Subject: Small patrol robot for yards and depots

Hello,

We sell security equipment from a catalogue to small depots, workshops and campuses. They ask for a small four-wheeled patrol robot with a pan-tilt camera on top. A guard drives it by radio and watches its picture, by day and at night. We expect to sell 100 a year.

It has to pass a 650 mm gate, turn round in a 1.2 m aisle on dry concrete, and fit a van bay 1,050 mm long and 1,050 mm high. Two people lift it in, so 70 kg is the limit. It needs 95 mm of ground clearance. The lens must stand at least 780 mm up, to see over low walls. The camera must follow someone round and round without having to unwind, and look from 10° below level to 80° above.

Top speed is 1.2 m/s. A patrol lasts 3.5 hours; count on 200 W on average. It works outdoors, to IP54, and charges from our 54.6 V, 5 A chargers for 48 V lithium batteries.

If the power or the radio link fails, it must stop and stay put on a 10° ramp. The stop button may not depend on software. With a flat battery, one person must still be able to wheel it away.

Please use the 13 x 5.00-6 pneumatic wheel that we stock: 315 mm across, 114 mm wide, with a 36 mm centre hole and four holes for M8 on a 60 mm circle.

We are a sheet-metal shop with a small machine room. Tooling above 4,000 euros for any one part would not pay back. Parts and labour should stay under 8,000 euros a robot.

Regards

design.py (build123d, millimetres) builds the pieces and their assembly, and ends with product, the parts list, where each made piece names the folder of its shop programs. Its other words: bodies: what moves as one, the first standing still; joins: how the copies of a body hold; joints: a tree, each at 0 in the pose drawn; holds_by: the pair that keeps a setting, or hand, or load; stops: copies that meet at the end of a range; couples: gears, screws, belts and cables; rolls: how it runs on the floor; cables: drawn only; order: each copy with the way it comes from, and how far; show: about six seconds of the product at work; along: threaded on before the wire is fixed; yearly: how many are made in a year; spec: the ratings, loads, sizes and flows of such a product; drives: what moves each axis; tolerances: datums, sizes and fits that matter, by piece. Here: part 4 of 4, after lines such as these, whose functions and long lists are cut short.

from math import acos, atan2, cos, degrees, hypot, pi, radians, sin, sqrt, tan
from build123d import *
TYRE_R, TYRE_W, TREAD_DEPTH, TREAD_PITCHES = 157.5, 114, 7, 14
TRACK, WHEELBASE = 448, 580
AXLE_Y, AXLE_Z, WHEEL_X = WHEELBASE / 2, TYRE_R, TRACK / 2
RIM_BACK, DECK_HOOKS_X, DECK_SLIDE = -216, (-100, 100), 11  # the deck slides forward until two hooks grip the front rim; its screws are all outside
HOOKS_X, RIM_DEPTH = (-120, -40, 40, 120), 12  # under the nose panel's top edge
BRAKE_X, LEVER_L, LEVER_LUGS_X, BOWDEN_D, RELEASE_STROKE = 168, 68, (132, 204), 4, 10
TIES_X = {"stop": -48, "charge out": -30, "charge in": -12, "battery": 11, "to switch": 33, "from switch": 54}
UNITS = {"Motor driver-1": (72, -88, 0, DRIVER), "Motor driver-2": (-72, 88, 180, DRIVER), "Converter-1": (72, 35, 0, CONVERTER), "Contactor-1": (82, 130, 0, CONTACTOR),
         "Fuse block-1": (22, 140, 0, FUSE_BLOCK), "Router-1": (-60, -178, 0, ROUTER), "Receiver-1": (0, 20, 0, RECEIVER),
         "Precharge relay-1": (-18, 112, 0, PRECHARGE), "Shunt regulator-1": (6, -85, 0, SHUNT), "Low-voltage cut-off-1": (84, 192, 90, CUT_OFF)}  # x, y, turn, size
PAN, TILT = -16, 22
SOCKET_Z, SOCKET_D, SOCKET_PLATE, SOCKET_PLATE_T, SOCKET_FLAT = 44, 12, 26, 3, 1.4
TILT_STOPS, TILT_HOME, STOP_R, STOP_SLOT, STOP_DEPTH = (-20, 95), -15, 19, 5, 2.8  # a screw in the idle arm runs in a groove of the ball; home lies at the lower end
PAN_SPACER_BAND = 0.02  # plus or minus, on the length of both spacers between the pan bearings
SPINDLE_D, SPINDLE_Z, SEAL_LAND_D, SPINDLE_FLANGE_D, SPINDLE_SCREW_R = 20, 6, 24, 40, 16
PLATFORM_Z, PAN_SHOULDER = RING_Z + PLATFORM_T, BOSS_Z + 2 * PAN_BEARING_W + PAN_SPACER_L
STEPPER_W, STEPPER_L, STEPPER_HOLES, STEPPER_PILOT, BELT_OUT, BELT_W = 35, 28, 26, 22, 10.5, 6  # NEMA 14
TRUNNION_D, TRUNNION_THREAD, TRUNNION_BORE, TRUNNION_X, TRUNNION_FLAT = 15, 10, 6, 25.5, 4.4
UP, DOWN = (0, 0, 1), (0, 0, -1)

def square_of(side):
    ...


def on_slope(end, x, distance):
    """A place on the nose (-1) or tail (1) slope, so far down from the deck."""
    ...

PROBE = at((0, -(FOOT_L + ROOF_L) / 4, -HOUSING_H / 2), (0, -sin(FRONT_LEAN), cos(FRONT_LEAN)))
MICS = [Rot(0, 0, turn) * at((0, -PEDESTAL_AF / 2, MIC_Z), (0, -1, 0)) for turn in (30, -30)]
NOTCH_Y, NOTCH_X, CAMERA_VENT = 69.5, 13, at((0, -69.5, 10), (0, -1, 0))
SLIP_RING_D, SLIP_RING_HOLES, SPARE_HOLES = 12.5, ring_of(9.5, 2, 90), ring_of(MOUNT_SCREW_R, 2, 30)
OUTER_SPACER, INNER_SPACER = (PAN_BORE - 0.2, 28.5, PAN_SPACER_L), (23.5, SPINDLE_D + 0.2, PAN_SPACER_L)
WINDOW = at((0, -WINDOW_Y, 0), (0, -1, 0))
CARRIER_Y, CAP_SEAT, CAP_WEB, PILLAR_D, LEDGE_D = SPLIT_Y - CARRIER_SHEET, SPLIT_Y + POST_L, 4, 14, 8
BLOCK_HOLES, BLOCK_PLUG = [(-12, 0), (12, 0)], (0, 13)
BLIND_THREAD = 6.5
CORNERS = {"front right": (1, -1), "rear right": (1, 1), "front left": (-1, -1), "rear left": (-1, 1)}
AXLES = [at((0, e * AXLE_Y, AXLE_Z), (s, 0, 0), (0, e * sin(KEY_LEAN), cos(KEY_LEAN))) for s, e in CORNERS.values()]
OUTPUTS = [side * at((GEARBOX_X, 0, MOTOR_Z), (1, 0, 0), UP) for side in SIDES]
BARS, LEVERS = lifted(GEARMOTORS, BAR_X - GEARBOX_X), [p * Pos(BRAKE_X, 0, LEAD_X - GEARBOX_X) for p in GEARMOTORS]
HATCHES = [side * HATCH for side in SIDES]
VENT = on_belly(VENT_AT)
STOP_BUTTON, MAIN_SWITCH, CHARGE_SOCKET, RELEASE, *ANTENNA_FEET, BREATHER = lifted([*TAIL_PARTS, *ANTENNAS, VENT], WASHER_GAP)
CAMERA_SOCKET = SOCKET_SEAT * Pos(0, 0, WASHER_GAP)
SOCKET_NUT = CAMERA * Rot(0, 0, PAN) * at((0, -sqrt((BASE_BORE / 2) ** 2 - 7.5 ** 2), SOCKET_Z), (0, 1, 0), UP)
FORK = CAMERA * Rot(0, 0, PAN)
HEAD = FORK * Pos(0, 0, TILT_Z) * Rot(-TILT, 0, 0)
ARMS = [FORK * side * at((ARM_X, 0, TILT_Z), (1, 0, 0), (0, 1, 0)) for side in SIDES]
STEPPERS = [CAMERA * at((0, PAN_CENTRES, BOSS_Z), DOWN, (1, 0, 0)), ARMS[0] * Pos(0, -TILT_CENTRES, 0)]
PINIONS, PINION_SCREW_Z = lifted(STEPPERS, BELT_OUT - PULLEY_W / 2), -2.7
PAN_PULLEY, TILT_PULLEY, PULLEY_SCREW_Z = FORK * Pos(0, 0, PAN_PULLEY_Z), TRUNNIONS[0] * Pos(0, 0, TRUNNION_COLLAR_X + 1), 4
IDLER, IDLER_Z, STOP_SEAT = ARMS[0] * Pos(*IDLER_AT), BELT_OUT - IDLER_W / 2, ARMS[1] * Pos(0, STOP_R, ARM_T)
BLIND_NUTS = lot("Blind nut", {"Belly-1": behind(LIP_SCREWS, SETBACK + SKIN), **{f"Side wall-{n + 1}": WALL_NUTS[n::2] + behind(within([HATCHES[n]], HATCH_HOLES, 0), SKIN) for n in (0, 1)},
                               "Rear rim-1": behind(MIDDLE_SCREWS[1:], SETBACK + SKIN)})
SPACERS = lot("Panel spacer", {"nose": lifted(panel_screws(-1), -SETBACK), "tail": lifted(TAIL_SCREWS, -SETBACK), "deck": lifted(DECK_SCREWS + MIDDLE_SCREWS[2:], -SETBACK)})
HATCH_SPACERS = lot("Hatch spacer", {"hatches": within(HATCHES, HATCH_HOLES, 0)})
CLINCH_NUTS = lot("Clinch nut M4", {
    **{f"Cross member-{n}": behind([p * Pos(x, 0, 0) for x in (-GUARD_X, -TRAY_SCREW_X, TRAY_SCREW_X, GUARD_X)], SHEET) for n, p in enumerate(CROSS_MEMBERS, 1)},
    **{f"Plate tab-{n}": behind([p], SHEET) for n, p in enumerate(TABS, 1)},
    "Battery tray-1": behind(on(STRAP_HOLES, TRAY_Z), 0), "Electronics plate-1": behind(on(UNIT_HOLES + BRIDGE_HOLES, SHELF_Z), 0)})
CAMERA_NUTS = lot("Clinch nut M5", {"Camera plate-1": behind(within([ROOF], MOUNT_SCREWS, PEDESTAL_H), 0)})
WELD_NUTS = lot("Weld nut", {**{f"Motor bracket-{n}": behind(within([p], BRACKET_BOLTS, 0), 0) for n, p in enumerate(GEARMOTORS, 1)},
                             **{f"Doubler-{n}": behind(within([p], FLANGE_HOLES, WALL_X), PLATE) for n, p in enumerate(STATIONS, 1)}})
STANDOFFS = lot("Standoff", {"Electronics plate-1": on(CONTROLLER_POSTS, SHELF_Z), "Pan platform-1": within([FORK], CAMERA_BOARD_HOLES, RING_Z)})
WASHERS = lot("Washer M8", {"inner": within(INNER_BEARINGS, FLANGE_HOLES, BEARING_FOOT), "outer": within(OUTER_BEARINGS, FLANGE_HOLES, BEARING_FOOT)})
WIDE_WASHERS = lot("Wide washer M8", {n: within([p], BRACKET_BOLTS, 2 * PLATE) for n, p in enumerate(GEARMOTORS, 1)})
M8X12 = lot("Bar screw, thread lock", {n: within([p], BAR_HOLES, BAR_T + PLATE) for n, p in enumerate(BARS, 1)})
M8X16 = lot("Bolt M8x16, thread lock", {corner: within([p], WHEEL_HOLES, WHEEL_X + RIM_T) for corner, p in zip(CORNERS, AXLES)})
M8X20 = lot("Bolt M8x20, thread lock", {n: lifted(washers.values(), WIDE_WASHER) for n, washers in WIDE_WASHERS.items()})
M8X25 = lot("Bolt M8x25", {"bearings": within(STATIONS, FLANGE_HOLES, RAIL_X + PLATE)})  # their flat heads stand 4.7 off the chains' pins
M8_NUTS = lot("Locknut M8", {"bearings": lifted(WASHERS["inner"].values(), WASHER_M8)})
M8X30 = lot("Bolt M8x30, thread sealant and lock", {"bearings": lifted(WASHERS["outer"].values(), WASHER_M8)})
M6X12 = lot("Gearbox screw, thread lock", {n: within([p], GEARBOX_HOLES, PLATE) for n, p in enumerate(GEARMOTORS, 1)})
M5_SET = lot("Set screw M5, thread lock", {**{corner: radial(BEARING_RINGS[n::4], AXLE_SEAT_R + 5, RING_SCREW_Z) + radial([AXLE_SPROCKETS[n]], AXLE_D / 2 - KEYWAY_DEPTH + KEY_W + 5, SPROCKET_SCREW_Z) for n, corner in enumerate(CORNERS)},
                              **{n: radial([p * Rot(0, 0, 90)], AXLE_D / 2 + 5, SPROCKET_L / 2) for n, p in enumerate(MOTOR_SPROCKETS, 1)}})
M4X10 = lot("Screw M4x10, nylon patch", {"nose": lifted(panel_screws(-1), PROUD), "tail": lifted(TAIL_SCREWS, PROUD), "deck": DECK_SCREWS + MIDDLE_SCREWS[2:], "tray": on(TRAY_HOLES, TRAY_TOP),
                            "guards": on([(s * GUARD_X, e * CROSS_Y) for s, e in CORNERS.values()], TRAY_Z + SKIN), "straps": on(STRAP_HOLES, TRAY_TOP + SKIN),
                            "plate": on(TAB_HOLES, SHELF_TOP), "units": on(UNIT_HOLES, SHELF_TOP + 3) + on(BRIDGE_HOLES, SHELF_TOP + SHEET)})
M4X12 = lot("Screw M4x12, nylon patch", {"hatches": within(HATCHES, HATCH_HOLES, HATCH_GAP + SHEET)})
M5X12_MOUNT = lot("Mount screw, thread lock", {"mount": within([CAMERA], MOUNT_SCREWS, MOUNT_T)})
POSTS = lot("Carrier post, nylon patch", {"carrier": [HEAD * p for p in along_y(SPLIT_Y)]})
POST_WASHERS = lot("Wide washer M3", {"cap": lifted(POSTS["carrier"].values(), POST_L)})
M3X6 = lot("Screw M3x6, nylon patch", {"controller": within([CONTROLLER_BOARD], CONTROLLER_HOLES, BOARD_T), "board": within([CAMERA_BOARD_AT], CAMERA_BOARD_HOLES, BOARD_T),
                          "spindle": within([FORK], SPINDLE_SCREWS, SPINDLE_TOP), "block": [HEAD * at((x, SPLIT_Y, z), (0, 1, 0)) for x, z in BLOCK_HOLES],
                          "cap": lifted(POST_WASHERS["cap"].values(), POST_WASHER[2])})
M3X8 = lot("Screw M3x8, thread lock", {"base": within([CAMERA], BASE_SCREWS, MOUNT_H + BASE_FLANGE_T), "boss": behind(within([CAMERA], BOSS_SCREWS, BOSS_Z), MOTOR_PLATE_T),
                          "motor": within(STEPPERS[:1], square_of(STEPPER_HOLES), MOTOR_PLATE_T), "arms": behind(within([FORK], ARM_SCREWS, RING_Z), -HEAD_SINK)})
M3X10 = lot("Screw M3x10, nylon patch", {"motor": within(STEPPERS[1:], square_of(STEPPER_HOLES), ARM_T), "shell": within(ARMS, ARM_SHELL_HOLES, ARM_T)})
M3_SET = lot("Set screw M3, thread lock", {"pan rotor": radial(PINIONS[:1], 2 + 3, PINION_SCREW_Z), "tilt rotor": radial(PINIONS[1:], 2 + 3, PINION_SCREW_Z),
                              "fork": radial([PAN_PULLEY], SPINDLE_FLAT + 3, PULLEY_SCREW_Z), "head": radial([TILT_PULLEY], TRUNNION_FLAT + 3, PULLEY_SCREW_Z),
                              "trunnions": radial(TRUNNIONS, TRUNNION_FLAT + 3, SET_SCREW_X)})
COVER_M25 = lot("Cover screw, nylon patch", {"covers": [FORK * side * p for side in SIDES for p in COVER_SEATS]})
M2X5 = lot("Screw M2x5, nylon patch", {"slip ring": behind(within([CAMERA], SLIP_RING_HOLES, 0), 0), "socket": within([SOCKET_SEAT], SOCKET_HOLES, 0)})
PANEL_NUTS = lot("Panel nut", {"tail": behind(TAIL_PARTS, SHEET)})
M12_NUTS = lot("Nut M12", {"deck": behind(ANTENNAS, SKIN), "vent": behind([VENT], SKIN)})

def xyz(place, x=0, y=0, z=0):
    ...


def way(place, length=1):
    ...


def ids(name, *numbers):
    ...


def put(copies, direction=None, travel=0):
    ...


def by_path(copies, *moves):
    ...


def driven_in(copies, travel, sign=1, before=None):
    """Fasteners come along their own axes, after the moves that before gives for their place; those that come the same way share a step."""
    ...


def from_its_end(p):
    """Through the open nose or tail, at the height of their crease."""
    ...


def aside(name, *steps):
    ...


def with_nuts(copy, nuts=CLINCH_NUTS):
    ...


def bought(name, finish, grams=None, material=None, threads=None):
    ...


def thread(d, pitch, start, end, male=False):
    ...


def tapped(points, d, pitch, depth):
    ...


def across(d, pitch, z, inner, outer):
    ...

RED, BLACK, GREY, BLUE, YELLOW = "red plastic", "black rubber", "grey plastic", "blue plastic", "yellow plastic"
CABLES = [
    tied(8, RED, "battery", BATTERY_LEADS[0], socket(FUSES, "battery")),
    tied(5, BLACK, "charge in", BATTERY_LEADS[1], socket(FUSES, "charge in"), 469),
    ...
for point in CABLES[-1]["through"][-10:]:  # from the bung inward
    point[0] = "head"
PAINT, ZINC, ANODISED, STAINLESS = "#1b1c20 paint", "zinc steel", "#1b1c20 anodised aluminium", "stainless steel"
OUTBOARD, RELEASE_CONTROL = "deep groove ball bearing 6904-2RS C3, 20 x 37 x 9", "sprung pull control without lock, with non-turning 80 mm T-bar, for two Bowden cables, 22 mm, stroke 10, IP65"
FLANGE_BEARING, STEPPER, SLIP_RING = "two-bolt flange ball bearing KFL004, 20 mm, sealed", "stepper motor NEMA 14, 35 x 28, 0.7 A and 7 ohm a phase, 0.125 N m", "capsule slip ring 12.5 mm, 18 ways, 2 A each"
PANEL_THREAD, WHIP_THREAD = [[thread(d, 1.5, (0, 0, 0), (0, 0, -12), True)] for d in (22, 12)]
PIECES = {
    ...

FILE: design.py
    "Receiver": bought("radio control receiver 2.4 GHz, 5 V 0.3 W", "black plastic", 20, "ABS"),
    "Stop button": bought("emergency stop button 22 mm, latching, 2 NC, 10 A, IP65", RED, 50, "PA6", PANEL_THREAD),
    "Main switch": bought("rotary main switch 22 mm, 60 V 40 A, IP65", "black plastic", 60, "PA6", PANEL_THREAD),
    "Charge socket": bought("charge socket 22 mm with cap, 2 poles, 60 V 10 A, IP67", "black plastic", 30, "PA6", PANEL_THREAD),
    "Release guide": bought(RELEASE_CONTROL, "black plastic", 35, "PA6-GF30", PANEL_THREAD), "Release knob": bought(RELEASE_CONTROL, BLUE, 67, "aluminium"),
    "Antenna": bought("bulkhead whip antenna 2.4 GHz, M12 x 1.5", "black plastic", 25, "TPE", WHIP_THREAD),
    "Cellular antenna": bought("bulkhead whip antenna 700 to 2700 MHz, M12 x 1.5", "black plastic", 30, "TPE", WHIP_THREAD),
    "Ultrasonic probe": bought("sealed ultrasonic distance sensor 15 mm, 5 V 0.1 W", "black plastic", 8, "ABS"),
    "Microphone": bought("sealed panel microphone 8 mm", "black plastic", 2, "ABS"),
    "Camera socket": bought("round panel socket M12 x 0.75, 4 poles, IP67", "nickel", 18, "stainless steel", [thread(SOCKET_D, 0.75, (0, 0, 0), (0, 0, -10), True)]),
    "Stepper": bought(STEPPER, "blackened steel", 135, "aluminium", tapped(square_of(STEPPER_HOLES), 3, 0.5, -6)), "Stepper shaft": bought(STEPPER, "steel", 5, "steel"),
    "Motor pulley": bought("timing pulley GT2, 16 teeth, bore 5", "aluminium", 4, "aluminium", across(3, 0.5, PINION_SCREW_Z, 2.5, 6.5)),
    "Pan pulley": bought("timing pulley GT2, 80 teeth, bore 20, three holes in its web", "aluminium", 33, "aluminium", across(3, 0.5, PULLEY_SCREW_Z, SPINDLE_D / 2, 24)),
    "Tilt pulley": bought("timing pulley GT2, 64 teeth, bore 10", "aluminium", 22, "aluminium", across(3, 0.5, PULLEY_SCREW_Z, TRUNNION_THREAD / 2, 19)),
    "Pan belt": bought("toothed belt GT2, 2 mm pitch, 184 x 6", BLACK, 2, "rubber CR"), "Tilt belt": bought("toothed belt GT2, 2 mm pitch, 256 x 6", BLACK, 2, "rubber CR"),
    "Pan nut": bought("locknut KM4, M20 x 1, set with thread lock", "steel", 19, "steel", [thread(SPINDLE_D, 1, (0, 0, 0), (0, 0, 6))]),
    "Slip ring": bought(SLIP_RING, "black plastic", 10, "aluminium", tapped(SLIP_RING_HOLES, 2, 0.4, 2)), "Slip ring rotor": bought(SLIP_RING, "black plastic", 3, "ABS"),
    "Rotor sleeve": bought("silicone sleeve 7.8 x 10.2 x 6", GREY, 0.3, "silicone"), "Desiccant pack": bought("self-adhesive silica gel pack 30 x 20 x 8", "white plastic", 4, "PET"),
    "Idler spacer": bought("spacer ring 3.2 x 5.5 x 2.5", STAINLESS, 0.3, STAINLESS),
    "Idler nut": bought("square nut DIN 562 M3", STAINLESS, 0.3, STAINLESS, [thread(3, 0.5, (0, 0, 0), (0, 0, 1.8))]),
    "Zoom camera block": bought("network zoom camera block 10x, 12 V 4 W", "black plastic", 150, "aluminium", tapped(BLOCK_HOLES, 3, 0.5, 6)),
    "Window": bought("coated glass window 44 x 2", "clear", 8, "glass"), "Infrared lamp": bought("sealed infrared LED lamp with lens 22 mm, 12 V 1.5 W", "chrome", 7, "aluminium"),
    "Home switch": bought("Hall home switch 5 mm, 3.3 V", "black plastic", 1, "PBT-GF30"),
    "Weld nut": bought("hexagon weld nut DIN 929 M8", "steel", 5, "steel", [thread(8, 1.25, (0, 0, 0), (0, 0, 6.5))]),
    "Sealing washer 22": bought("flat rubber washer 22.3 x 29 x 1 with key notch", BLACK, 0.4, "rubber EPDM"), "Sealing washer 12": bought("flat rubber washer 12.2 x 17 x 1", BLACK, 0.2, "rubber EPDM"),
    "Tray grommet": bought("oblong rubber grommet 30 x 46 for 2 mm sheet", BLACK, 1.2, "rubber EPDM"), "Plate grommet": bought("oblong rubber grommet 30 x 46 for 3 mm sheet", BLACK, 1.5, "rubber EPDM"),
    "Roof grommet": bought("open rubber grommet 50 for 1.5 mm sheet", BLACK, 1.6, "rubber EPDM"), "Mount grommet": bought("open rubber grommet 10 for 3 mm sheet", BLACK, 0.4, "rubber EPDM"),
    "Panel spacer": bought("spacer ring 4.5 x 8 x 2", "aluminium", 0.2, "aluminium"), "Hatch spacer": bought("spacer ring 4.5 x 8 x 3.5", "aluminium", 0.4, "aluminium"),
    "Mount spacer": bought("spacer ring 5.5 x 9.5 x 2", "aluminium", 0.25, "aluminium"),
    "Cable tie": bought("cable tie 3.6 x 100", "black plastic", 0.25, "PA6"), "Camera vent": bought("push-in membrane vent 5 mm", "black plastic", 0.1, "PA6"),
    "Blind nut": bought("blind self-clinching nut M4, closed end, 11.2 long", STAINLESS, 1.6, STAINLESS, [thread(4, 0.7, (0, 0, -1), (0, 0, BLIND_THREAD))]),
    "Trunnion nut": bought("thin nut M10 x 0.75, 14 across flats, set with thread lock", STAINLESS, 2, STAINLESS, [thread(TRUNNION_THREAD, 0.75, (0, 0, 0), (0, 0, 3))]),
    "Socket nut": bought("panel nut M12 x 0.75", "nickel", 2, STAINLESS, [thread(SOCKET_D, 0.75, (0, 0, 0), (0, 0, 3))]),
    "Panel nut": bought("panel nut M22 x 1.5", "black plastic", 2, "PA6", [thread(22, 1.5, (0, 0, 0), (0, 0, 5))]),
    **{name: {"bought": size} for name, size in {
        "Pan bearing outer ring": "BEARING 6804", "Pan bearing inner ring": "BEARING 6804", "Tilt bearing outer ring": "BEARING 6802", "Tilt bearing inner ring": "BEARING 6802",
        "Hub washer": "ISO7089 M16", "Hub nut": "ISO7040 M16", "Locknut M8": "ISO7040 M8", "Nut M12": "ISO4035 M12x1.5", "Dowel": "ISO2338 3x8", "Home magnet": "MAGNET 4x2",
        "Clinch nut M4": "CLINCH M4", "Clinch nut M5": "CLINCH M5", "Standoff": "STANDOFF M3x12", "Bolt M8x16, thread lock": "ISO4762 M8x16", "Washer M8": "ISO7089 M8",
        "Idler outer ring": "BEARING 623", "Idler inner ring": "BEARING 623", "Bolt M8x20, thread lock": "ISO4762 M8x20", "Bolt M8x25": "ISO7380 M8x25", "Washer M4": "ISO7089 M4", "Carrier O-ring": "ORING 42x2", "Base O-ring": "ORING 122x1.5",
        "Gearbox screw, thread lock": "ISO4762 M6x12", "Set screw M5, thread lock": "ISO4026 M5x5", "Set screw M3, thread lock": "ISO4026 M3x3"}.items()},
    **{name: bought(size, STAINLESS) for name, size in {"Screw M4x10, nylon patch": "ISO7380 M4x10", "Mount screw, thread lock": "ISO7380 M5x12", "Screw M3x6, nylon patch": "ISO7380 M3x6", "Screw M3x8, thread lock": "ISO7380 M3x8",
                                                        "Bolt M8x30, thread sealant and lock": "ISO4762 M8x30", "Screw M3x10, nylon patch": "ISO7380 M3x10", "Screw M4x12, nylon patch": "ISO7380 M4x12",
                                                        "Screw M2x5, nylon patch": "ISO4762 M2x5", "Idler screw, nylon patch": "ISO7380 M3x12", "Tilt stop screw, thread lock": "ISO7380 M4x12"}.items()},
    "Cover screw, nylon patch": bought("ISO4762 M2.5x8", "black zinc flake"),
}

IDLER_SCREW, STOP_SCREW, DRIVE_SIDES = "Idler screw, nylon patch-1", "Tilt stop screw, thread lock-1", ((1, "right"), (2, "left"))

BODIES = {
    "hull": [],
    **{f"{corner} wheel": [*[f"{name}-{n}" for name in ("Tyre", "Rim", "Hub", "Hub washer", "Hub nut", "Stub axle", "Axle sprocket", "Sprocket sleeve")], *ids("Key", n, n + 4), *ids("Flange bearing ring", n, n + 4),
                           *M5_SET[corner], *M8X16[corner]] for n, corner in enumerate(CORNERS, 1)},
    **{f"{side} output": [f"Gearmotor output-{n}", f"Motor sprocket-{n}", f"Output sleeve-{n}", f"Outboard bearing inner ring-{n}", *M5_SET[n]] for n, side in DRIVE_SIDES},
    **{f"{side} brake lever": [f"Brake lever-{n}"] for n, side in DRIVE_SIDES}, "release knob": ["Release knob-1"],
    "fork": ["Pan spindle-1", "Pan platform-1", "Inner spacer-1", "Pan pulley-1", "Pan nut-1", "Slip ring rotor-1", "Rotor sleeve-1", "Camera board-1", "Fork shell-1", "Stepper-2", "Tilt belt-1",
             *[f"{name}-{n}" for name in ("Pan bearing inner ring", "Tilt bearing outer ring", "Fork arm", "Side cover", "Home switch", "Seal shim") for n in (1, 2)], *ids("Dowel", 1, 2, 3, 4),
             "Idler inner ring-1", "Idler spacer-1", "Idler nut-1", IDLER_SCREW, "Washer M4-1", STOP_SCREW,
             *STANDOFFS["Pan platform-1"], *M3X6["board"], *M3X6["spindle"], *M3X8["arms"], *M3X10["motor"], *M3X10["shell"], *M3_SET["fork"], *COVER_M25["covers"]],
    "head": ["Ball front-1", "Ball cap-1", "Cap gasket-1", "Block carrier-1", "Zoom camera block-1", "Desiccant pack-1", "Window-1", "Drive trunnion-1", "Idle trunnion-1", "Lead bung-1", "Tilt pulley-1", "Home magnet-2",
             *[f"{name}-{n}" for name in ("Tilt bearing inner ring", "Tilt seal", "Trunnion nut", "Infrared lamp") for n in (1, 2)], *M3X6["block"], *POSTS["carrier"], *POST_WASHERS["cap"], *M3X6["cap"],
             *M3_SET["head"], *M3_SET["trunnions"]],
    "tilt idler": ["Idler outer ring-1"],
    **{rotor: [f"Stepper shaft-{n}", f"Motor pulley-{n}", *M3_SET[rotor]] for n, rotor in ((1, "pan rotor"), (2, "tilt rotor"))},
}

TIES, HOOKS = ids("Cable tie", *range(1, len(TIES_X) + 1)), ids("Nose hook", *range(1, len(HOOKS_X) + 1))

# Sheet seams are TIG welds, dressed where they show; plates are stitch-welded by MIG. Gaskets and name plate are self-adhesive; window, lamps, sensors and shims are bedded in silicone.
# Clinch nuts and standoffs make the sheet flow into their grooves, and spring pins close up; they stand as press fits at the size of their holes
# Fork shell, side covers, socket plate and the washers on the ball cap are closed on a bead of non-setting sealant, which is left out
JOINS = [
    *[["Belly-1", other, "weld"] for other in ("Skid-1", *ids("Rail", 1, 2), *ids("Side wall", 1, 2))],
    *[[f"Side wall-{n}", other, "weld"] for n in (1, 2) for other in ("Front rim-1", "Rear rim-1", *ids("Cross member", 1, 2), *[copy for name in ("Doubler", "Bar ear", "Plate tab") for copy in ids(name, 2 * n - 1, 2 * n)])],
    *[[rail, member, "weld"] for rail in ids("Rail", 1, 2) for member in ids("Cross member", 1, 2)],
    *[[hook, "Nose panel-1", "weld"] for hook in HOOKS],
    *[[hook, other, "weld"] for hook in ids("Deck hook", 1, 2) for other in ("Deck-1", "Upper housing-1")],
    ["Deck-1", "Upper housing-1", "weld"], ["Pedestal front-1", "Pedestal rear-1", "weld"],
    *[[half, other, "weld"] for half in ("Pedestal front-1", "Pedestal rear-1") for other in ("Upper housing-1", "Camera plate-1")],
    *[[nut, host, "weld"] for host, nuts in WELD_NUTS.items() for nut in nuts],
    *[[nut, host, "press"] for uses in (CLINCH_NUTS, BLIND_NUTS, CAMERA_NUTS, STANDOFFS) for host, nuts in uses.items() for nut in nuts],
    *[[f"Axle seal-{n}", f"Seal carrier-{n}", "press"] for n in (1, 2, 3, 4)], ["Pan seal-1", "Camera base-1", "press"],
    *[[pin, f"{host}-{n}", "press"] for n in (1, 2, 3, 4) for pin in ids("Spring pin", 2 * n - 1, 2 * n) for host in ("Seal carrier", "Outer flange bearing")],
    *[[f"Outboard bearing inner ring-{n}", f"Gearmotor output-{n}", "press"] for n in (1, 2)],
    ["Tilt seal-1", "Drive trunnion-1", "press"], ["Tilt seal-2", "Idle trunnion-1", "press"], ["Lead bung-1", "Idle trunnion-1", "press"],
    *[["Rotor sleeve-1", other, "press"] for other in ("Slip ring rotor-1", "Pan spindle-1")],
    *[[dowel, "Pan platform-1", "press"] for dowel in ids("Dowel", 1, 2, 3, 4)],
    *[[f"Tilt bearing outer ring-{n}", f"Fork arm-{n}", "press"] for n in (1, 2)],
    *[[tie, "Cable bridge-1", "tie"] for tie in TIES],
    *[[gasket, "Side wall-1", "glue"] for gasket in ("Nose gasket-1", "Tail gasket-1", "Deck gasket-1")], *[[f"Hatch gasket-{n}", f"Side wall-{n}", "glue"] for n in (1, 2)],
    *[[a, b, "glue"] for a, b in (("Camera gasket-1", "Camera plate-1"), ("Battery pad-1", "Battery tray-1"), ("Battery pad-2", "Battery tray-1"), ("Camera vent-1", "Camera mount-1"),
                                  ("Ultrasonic probe-1", "Upper housing-1"), ("Microphone-1", "Pedestal front-1"),
                                  ("Microphone-2", "Pedestal front-1"), ("Window-1", "Ball front-1"), ("Infrared lamp-1", "Ball front-1"), ("Infrared lamp-2", "Ball front-1"),
                                  ("Home magnet-1", "Camera base-1"), ("Home magnet-2", "Ball front-1"), ("Home switch-1", "Pan platform-1"), ("Home switch-2", "Fork arm-2"),
                                  ("Seal shim-1", "Fork shell-1"), ("Seal shim-2", "Fork shell-1"), ("Desiccant pack-1", "Block carrier-1"), ("Cap gasket-1", "Ball front-1"),
                                  ("Name plate-1", "Nose panel-1"))],
]


def wall_steps(n, s):
    doublers, tabs = ids("Doubler", 2 * n - 1, 2 * n), ids("Plate tab", 2 * n - 1, 2 * n)
    return [*[with_nuts(copy, WELD_NUTS) for copy in doublers], *[with_nuts(copy) for copy in tabs],
            aside(f"wall {n}", put(f"Side wall-{n}"), *driven_in(BLIND_NUTS[f"Side wall-{n}"], 12), *[put(f"@{copy}", (-s, 0, 0), 50) for copy in doublers + tabs],
                  put(ids("Bar ear", 2 * n - 1, 2 * n), (-s, 0, 0), 50)),
            put(f"@wall {n}", (s, 0, 0), 60)]


def axle_steps(n, corner):
    s, e = CORNERS[corner]
    out, back, key = (s, 0, 0), (-s, 0, 0), xyz(Location((0, 0, 0), AXLES[n - 1].orientation), 1)
    return [aside(f"carrier {n}", put([f"Outer flange bearing-{n}", f"Flange bearing ring-{n + 4}"]), put(f"Seal carrier-{n}", back, 15), put(ids("Spring pin", 2 * n - 1, 2 * n), out, 20),
                  put([f"Axle seal-{n}", f"Carrier O-ring-{n}"], back, 15)),
            aside(f"axle {n}", put(f"Stub axle-{n}"), put(f"@carrier {n}", back, 140), put(ids("Key", n, n + 4), key, 15)),
            by_path(f"Sprocket sleeve-{n}", (s * 15, 0, 0), (0, 0, 200), (0, e * 220, 0)), by_path(f"Axle sprocket-{n}", (0, 0, 200), (0, e * 220, 0)), put(f"@axle {n}", out, 110)]


def motor_steps(n, s):
    out = (s, 0, 0)
    return [with_nuts(f"Motor bracket-{n}", WELD_NUTS),
            aside(f"drive {n}", put([f"Gearmotor-{n}", f"Gearmotor output-{n}", f"Brake lever-{n}"]), put(f"@Motor bracket-{n}", out, 85), *driven_in(M6X12[n], 20),
                  put(f"Motor sprocket-{n}", out, 60), *driven_in(M5_SET[n], 15), put(f"Output sleeve-{n}", out, 25),
                  put([f"Outboard bearing inner ring-{n}", f"Outboard bearing outer ring-{n}"], out, 15), put(f"Bearing bar-{n}", out, 15)),
            by_path(f"@drive {n}", (-s * 7, 0, 0), (0, 0, 100), (-s * 12, 0, 0), (0, 0, 330)), *driven_in(WIDE_WASHERS[n], 90), *driven_in(M8X20[n], 100), *driven_in(M8X12[n], 20)]


def wheel_steps(n, corner):
    out = (CORNERS[corner][0], 0, 0)
    return [put(f"Hub-{n}", out, 75), put(f"Hub washer-{n}", out, 30), put(f"Hub nut-{n}", out, 30), put([f"Rim-{n}", f"Tyre-{n}"], out, 100), *driven_in(M8X16[corner], 70)]


def in_place(copy, how):
    return {**put(copy), "in_place": how}


RELEASE_PAIR = ["Release guide-1", "Release knob-1"]
RIGHT, LEFT, BEHIND = way(ARMS[0]), way(ARMS[1]), way(HEAD * WINDOW, -1)
LEVEL_BACK = xyz(Rot(0, 0, PAN), 0, 80, 10)
# The belts are endless, and slip over the wheel's plain rim with motor plate or idler slack; they stand as wound. The tilt belt hangs on its pinion before the shell goes on
# Leads are threaded with their crimped contacts bare, and get their housings afterwards; all are plugged into the camera's board before the shell covers it.
# Grommets are squeezed and snapped in; they stand as threaded
CAMERA_STEPS = [
    aside("pan motor", put(["Stepper-1", "Stepper shaft-1"]), put("Motor pulley-1", DOWN, 20), *driven_in(M3_SET["pan rotor"], 10), put("Pan motor plate-1", DOWN, 25), *driven_in(M3X8["motor"], 15)),
    aside("drive arm", put(["Stepper-2", "Stepper shaft-2"]), put("Motor pulley-2", RIGHT, 20), *driven_in(M3_SET["tilt rotor"], 10), put("Fork arm-1", RIGHT, 25), *driven_in(M3X10["motor"], 15),
          put(["Tilt bearing outer ring-1", "Tilt bearing inner ring-1"], RIGHT, 12), put("Idler nut-1", LEFT, 8), put("Idler spacer-1", RIGHT, 8),
          put(["Idler outer ring-1", "Idler inner ring-1"], RIGHT, 8), put(IDLER_SCREW, RIGHT, 20)),
    aside("idle arm", put("Fork arm-2"), put(["Tilt bearing outer ring-2", "Tilt bearing inner ring-2", "Home switch-2"], LEFT, 12)),
    aside("shell", put("Fork shell-1"), by_path("Seal shim-1", way(ARMS[1], 10), (0, 0, 80)), by_path("Seal shim-2", way(ARMS[0], 10), (0, 0, 80))),
    aside("ball", put("Ball front-1"), put("Window-1", way(HEAD * WINDOW), 12), put("Tilt seal-1", RIGHT, 8), put(["Tilt seal-2", "Home magnet-2"], LEFT, 8),
          put(ids("Infrared lamp", 1, 2), way(HEAD * WINDOW), 40), put("Cap gasket-1", BEHIND, 10)),
    aside("zoom block", put("Zoom camera block-1"), put("Block carrier-1", BEHIND, 10), *driven_in(M3X6["block"], 12), put("Desiccant pack-1", BEHIND, 10)),
    aside("slip ring", put(["Slip ring-1", "Slip ring rotor-1"]), put("Rotor sleeve-1", UP, 10)),
    aside("fork", put("Pan platform-1"), *driven_in(STANDOFFS["Pan platform-1"], 25, -1), put([*ids("Dowel", 1, 2, 3, 4), "Home switch-1"], UP, 25), put("Pan spindle-1", UP, 80), *driven_in(M3X6["spindle"], 25),
          put("Camera board-1", UP, 20), *driven_in(M3X6["board"], 20), put("@drive arm", UP, 25), put("@idle arm", UP, 25), *driven_in(M3X8["arms"], 15)),
    aside("camera", put("Camera base-1"), put(["Pan seal-1", "Home magnet-1"], UP, 10), put("Socket plate-1", way(CAMERA_SOCKET), 20), *driven_in(M2X5["socket"], 20),
          put("Sealing washer 12-5", way(CAMERA_SOCKET), 10), put("Camera socket-1", way(CAMERA_SOCKET), 22), by_path("Socket nut-1", way(SOCKET_NUT, 9), (0, 0, -40)),
          put(["Pan bearing outer ring-2", "Pan bearing inner ring-2"], DOWN, 40), put(["Outer spacer-1", "Inner spacer-1"], DOWN, 35), put(["Pan bearing outer ring-1", "Pan bearing inner ring-1"], DOWN, 20),
          put("@pan motor", DOWN, 40), *driven_in(M3X8["boss"], 20), put("@fork", UP, 60), put("Pan pulley-1", DOWN, 25), put("Pan nut-1", DOWN, 12), *driven_in(M3_SET["fork"], 70),
          in_place("Pan belt-1", "wound"), put("@slip ring", DOWN, 45), put("Base O-ring-1", DOWN, 20), put("Camera mount-1", DOWN, 25), *driven_in(M3X8["base"], 20),
          *driven_in(M2X5["slip ring"], 10), put("Camera vent-1", way(CAMERA_VENT), 25), in_place("Mount grommet-1", "threaded"),
          put("@shell", UP, 145), *driven_in(M3X10["shell"], 20), put("@ball", UP, 120), put("Drive trunnion-1", RIGHT, 35), put("Idle trunnion-1", LEFT, 35),
          *[by_path(f"Trunnion nut-{n}", way(ARMS[2 - n], 10), way(HEAD * WINDOW, -80)) for n in (1, 2)], *driven_in(M3_SET["trunnions"], 20),
          put("Lead bung-1", LEFT, 15), put("Washer M4-1", LEFT, 20), put(STOP_SCREW, LEFT, 20),
          by_path("@zoom block", way(HEAD * WINDOW, -44), LEVEL_BACK), *driven_in(POSTS["carrier"], 20),
          by_path("Ball cap-1", way(HEAD * WINDOW, -CAP_WEB - 0.3), LEVEL_BACK), *driven_in(POST_WASHERS["cap"], 30), *driven_in(M3X6["cap"], 35),
          put("Tilt pulley-1", RIGHT, 15), *driven_in(M3_SET["head"], 30), in_place("Tilt belt-1", "wound"),
          put("Side cover-1", RIGHT, 25), put("Side cover-2", LEFT, 25), *driven_in(COVER_M25["covers"], 20)),
]
# The Bowden cables go in with the gearmotors, hooked to their levers, and are hooked to the knob and set to 1 of play as the tail goes on.
# The inner bearings hang loose on their bolts until each axle has found them; a long key holds those bolts through the holes of the outer ones.
ORDER = [
    put("Belly-1"), *driven_in(BLIND_NUTS["Belly-1"], 12), put("Skid-1", way(VENT), 20),
    put(ids("Rail", 1, 2), UP, 190),
    *[step for copy in ids("Cross member", 1, 2) for step in (with_nuts(copy), put(f"@{copy}", UP, 80))],
    *wall_steps(1, 1), *wall_steps(2, -1), put("Front rim-1", UP, 25), with_nuts("Rear rim-1", BLIND_NUTS), put("@Rear rim-1", UP, 35),
    put("Sealing washer 12-4", way(VENT), 20), put("Breather vent-1", way(VENT), 20), *driven_in(M12_NUTS["vent"], 20),
    *driven_in(M8X25["bearings"], 30, before=from_its_end),
    *[by_path([f"Flange bearing-{n}", f"Flange bearing ring-{n}"], (-s * 25, 0, 0), (0, e * 30, 50), (0, 0, 160), (0, e * 220, 0)) for n, (s, e) in enumerate(CORNERS.values(), 1)],
    *[step for n, corner in enumerate(CORNERS, 1) for step in axle_steps(n, corner)], *driven_in(WASHERS["inner"], 25, before=from_its_end), *driven_in(M8_NUTS["bearings"], 25, before=from_its_end),
    *driven_in(WASHERS["outer"], 40), *driven_in(M8X30["bearings"], 40), *[step for corner in CORNERS for step in driven_in(M5_SET[corner], 20)],
    *motor_steps(1, 1), *motor_steps(2, -1), *[in_place(copy, "opened") for copy in ids("Chain", 1, 2, 3, 4)],
    *[by_path(f"Chain guard-{n}", (0, 0, 50), (-s * 60, 0, 0), (0, 820, 0)) for n, s in ((1, 1), (2, -1))], *driven_in(M4X10["guards"], 20, before=from_its_end),
    aside("tray", put("Battery tray-1"), *driven_in(CLINCH_NUTS["Battery tray-1"], 12), put(ids("Battery pad", 1, 2), UP, 30),
          in_place(ids("Tray grommet", 1, 2), "threaded")), by_path("@tray", (0, 0, 20), (0, 720, 0)), *driven_in(M4X10["tray"], 20, before=from_its_end),
    put("Battery-1", UP, 290), put(ids("Battery strap", 1, 2), UP, 290), *driven_in(M4X10["straps"], 20),
    aside("electronics", put("Electronics plate-1"), *driven_in(CLINCH_NUTS["Electronics plate-1"], 12), *driven_in(STANDOFFS["Electronics plate-1"], 20, -1),
          in_place(ids("Plate grommet", 1, 2), "threaded"), put([*UNITS, "Controller board-1", "Cable bridge-1"], UP, 20), *driven_in(M4X10["units"], 80), *driven_in(M3X6["controller"], 80)),
    by_path("@electronics", (0, 0, 15), (0, 25, 0), (0, 0, 140)), *driven_in(M4X10["plate"], 20), in_place(TIES, "tied"),
    put("Deck gasket-1", UP, 15), put("Tail gasket-1", (0, 1, 0.5), 20), put("Nose gasket-1", (0, -1, 1), 20), *[put(f"Hatch gasket-{n}", way(p), 10) for n, p in enumerate(HATCHES, 1)],
    *[step for spacers in (*SPACERS.values(), HATCH_SPACERS["hatches"]) for step in driven_in(spacers, 10)],
    with_nuts("Camera plate-1", CAMERA_NUTS),
    aside("top", put("Deck-1"), put("Upper housing-1", UP, 20), by_path(ids("Deck hook", 1, 2), (0, 20, 0), (0, 0, -50)), put("Pedestal front-1", UP, 20), put("Pedestal rear-1", (0, 1, 1), 20), put("@Camera plate-1", UP, 20),
          in_place("Roof grommet-1", "threaded"), put("Ultrasonic probe-1", way(PROBE), 30), *[put(f"Microphone-{n}", way(p), 35) for n, p in enumerate(MICS, 1)], put("Camera gasket-1", UP, 10),
          put(ids("Sealing washer 12", 1, 2, 3), UP, 10), put([*ids("Antenna", 1, 2), "Cellular antenna-1"], UP, 20), *driven_in(M12_NUTS["deck"], 20)),
    by_path("@top", (0, DECK_SLIDE, 0), (0, 0, 30)), *driven_in(M4X10["deck"], 20),
    *CAMERA_STEPS, put(ids("Mount spacer", *range(1, 7)), UP, 10), put("@camera", UP, 20), *driven_in(M5X12_MOUNT["mount"], 30),
    aside("tail", put("Tail panel-1"), put(ids("Sealing washer 22", 1, 2, 3, 4), way(STOP_BUTTON), 20),
          put(["Stop button-1", "Main switch-1", "Charge socket-1"], way(STOP_BUTTON), 60), put(RELEASE_PAIR, way(RELEASE), 60), *driven_in(PANEL_NUTS["tail"], 50)),
    put("@tail", (0, 1, 0.3), 160), *driven_in(M4X10["tail"], 20),
    aside("nose", put("Nose panel-1"), put(HOOKS, DOWN, 30), put("Name plate-1", way(on_slope(-1, 0, 0)), 10)), by_path("@nose", (0, -16, 0), (0, -60, 50)), *driven_in(M4X10["nose"], 20),
    *[put(f"Hatch cover-{n}", way(p), 10) for n, p in enumerate(HATCHES, 1)], *driven_in(M4X12["hatches"], 20),
    *[step for n, corner in enumerate(CORNERS, 1) for step in wheel_steps(n, corner)],
]


def hinge(name, on_body, place, axis, **more):
    return {"name": name, "type": "hinge", "on": on_body, "moves": more.pop("moves", name), "at": xyz(place), "axis": list(axis), **more}


WHEEL_SPEED = round(degrees(1200 / TYRE_R))  # 1.2 m/s; the motors give 1.24
product = {
    "name": "Small wheeled patrol robot",
    "yearly": 100,
    "pieces": PIECES,
    "bodies": BODIES,
    "joins": JOINS,
    "joints": [*[hinge(f"{corner} wheel", "hull", p * Pos(0, 0, WHEEL_X), (1, 0, 0)) for corner, p in zip(CORNERS, AXLES)],
               *[hinge(f"{side} output", "hull", p, (1, 0, 0)) for side, p in zip(("right", "left"), OUTPUTS)],
               hinge("pan", "hull", FORK * Pos(0, 0, PAN_SHOULDER), UP, moves="fork"), hinge("tilt", "fork", HEAD, LEFT, moves="head", range=[a - TILT for a in TILT_STOPS]),
               hinge("pan rotor", "hull", STEPPERS[0], UP), hinge("tilt rotor", "fork", STEPPERS[1], LEFT), hinge("tilt idler", "fork", IDLER * Pos(0, 0, BELT_OUT), LEFT),
               {"name": "brake release", "type": "slide", "on": "hull", "moves": "release knob", "at": xyz(RELEASE), "axis": way(RELEASE), "range": [0, RELEASE_STROKE], "holds_by": RELEASE_PAIR},
               *[hinge(f"{side} brake lever", "hull", LEVERS[n - 1], (1, 0, 0)) for n, side in DRIVE_SIDES]],
    "stops": [*[{"joint": "tilt", "at": a - TILT, "between": ["Ball front-1", STOP_SCREW]} for a in TILT_STOPS],
              *[{"joint": "brake release", "at": travel, "between": RELEASE_PAIR} for travel in (0, RELEASE_STROKE)]],
    # Each output turns both axles of its side, and each rotor its axis; here the front wheels, pan and tilt lead instead, at the same ratios
    "couples": [{"follows": "right output", "drive": "front right wheel", "between": ["Motor sprocket-1", "Axle sprocket-1"], "belt": "Chain-1"},
                {"follows": "rear right wheel", "drive": "right output", "between": ["Axle sprocket-2", "Motor sprocket-1"], "belt": "Chain-2"},
                {"follows": "left output", "drive": "front left wheel", "between": ["Motor sprocket-2", "Axle sprocket-3"], "belt": "Chain-3"},
                {"follows": "rear left wheel", "drive": "left output", "between": ["Axle sprocket-4", "Motor sprocket-2"], "belt": "Chain-4"},
                {"follows": "pan rotor", "drive": "pan", "between": ["Motor pulley-1", "Pan pulley-1"], "belt": "Pan belt-1"},
                {"follows": "tilt rotor", "drive": "tilt", "between": ["Motor pulley-2", "Tilt pulley-1"], "belt": "Tilt belt-1"},
                *[{"follows": f"{side} brake lever", "drive": "brake release", "ratio": round(degrees(1 / LEVER_L), 3), "cable": True} for n, side in DRIVE_SIDES]],
    "rolls": {"along": [0, -1, 0], "wheels": [[f"{corner} wheel", f"Tyre-{n}"] for n, corner in enumerate(CORNERS, 1)]},
    "drives": [*[{"joint": f"front {side} wheel", "by": [f"Gearmotor-{n}", f"Gearmotor output-{n}"], "rated": 40, "peak": 60, "speed": WHEEL_SPEED, "brake": True} for n, side in DRIVE_SIDES],
               {"joint": "pan", "by": ["Stepper-1", "Stepper shaft-1"], "rated": 0.5, "peak": 0.6, "speed": 60},
               {"joint": "tilt", "by": ["Stepper-2", "Stepper shaft-2"], "rated": 0.35, "peak": 0.45, "speed": 40}],
    "tolerances": {name: {"general": "ISO 2768-mK", "datums": [[(outside + bore) / 4, 0, 0]], "features": [{"at": [(outside + bore) / 4, 0, length], "place": PAN_SPACER_BAND}]}
                   for name, (outside, bore, length) in (("Outer spacer", OUTER_SPACER), ("Inner spacer", INNER_SPACER))},
    "cables": CABLES,
    "order": ORDER,
    "show": [{"move": {"roll": 500, "pan": 16, "tilt": -TILT}, "seconds": 1.5}, {"move": {"pan": 110}, "seconds": 1.5}, {"move": {"pan": -80, "tilt": 55}, "seconds": 2},
             {"light": True, "seconds": 0.5}, {"move": {"roll": 0, "pan": 0, "tilt": 0}, "seconds": 1.5}],
    "spec": {"grams": 55000, "size": [TRACK + TYRE_W, None, None], "volts": 48, "watts": 200, "run_hours": 3.5, "ip": 54, "use": "vehicle, outdoor"},
}
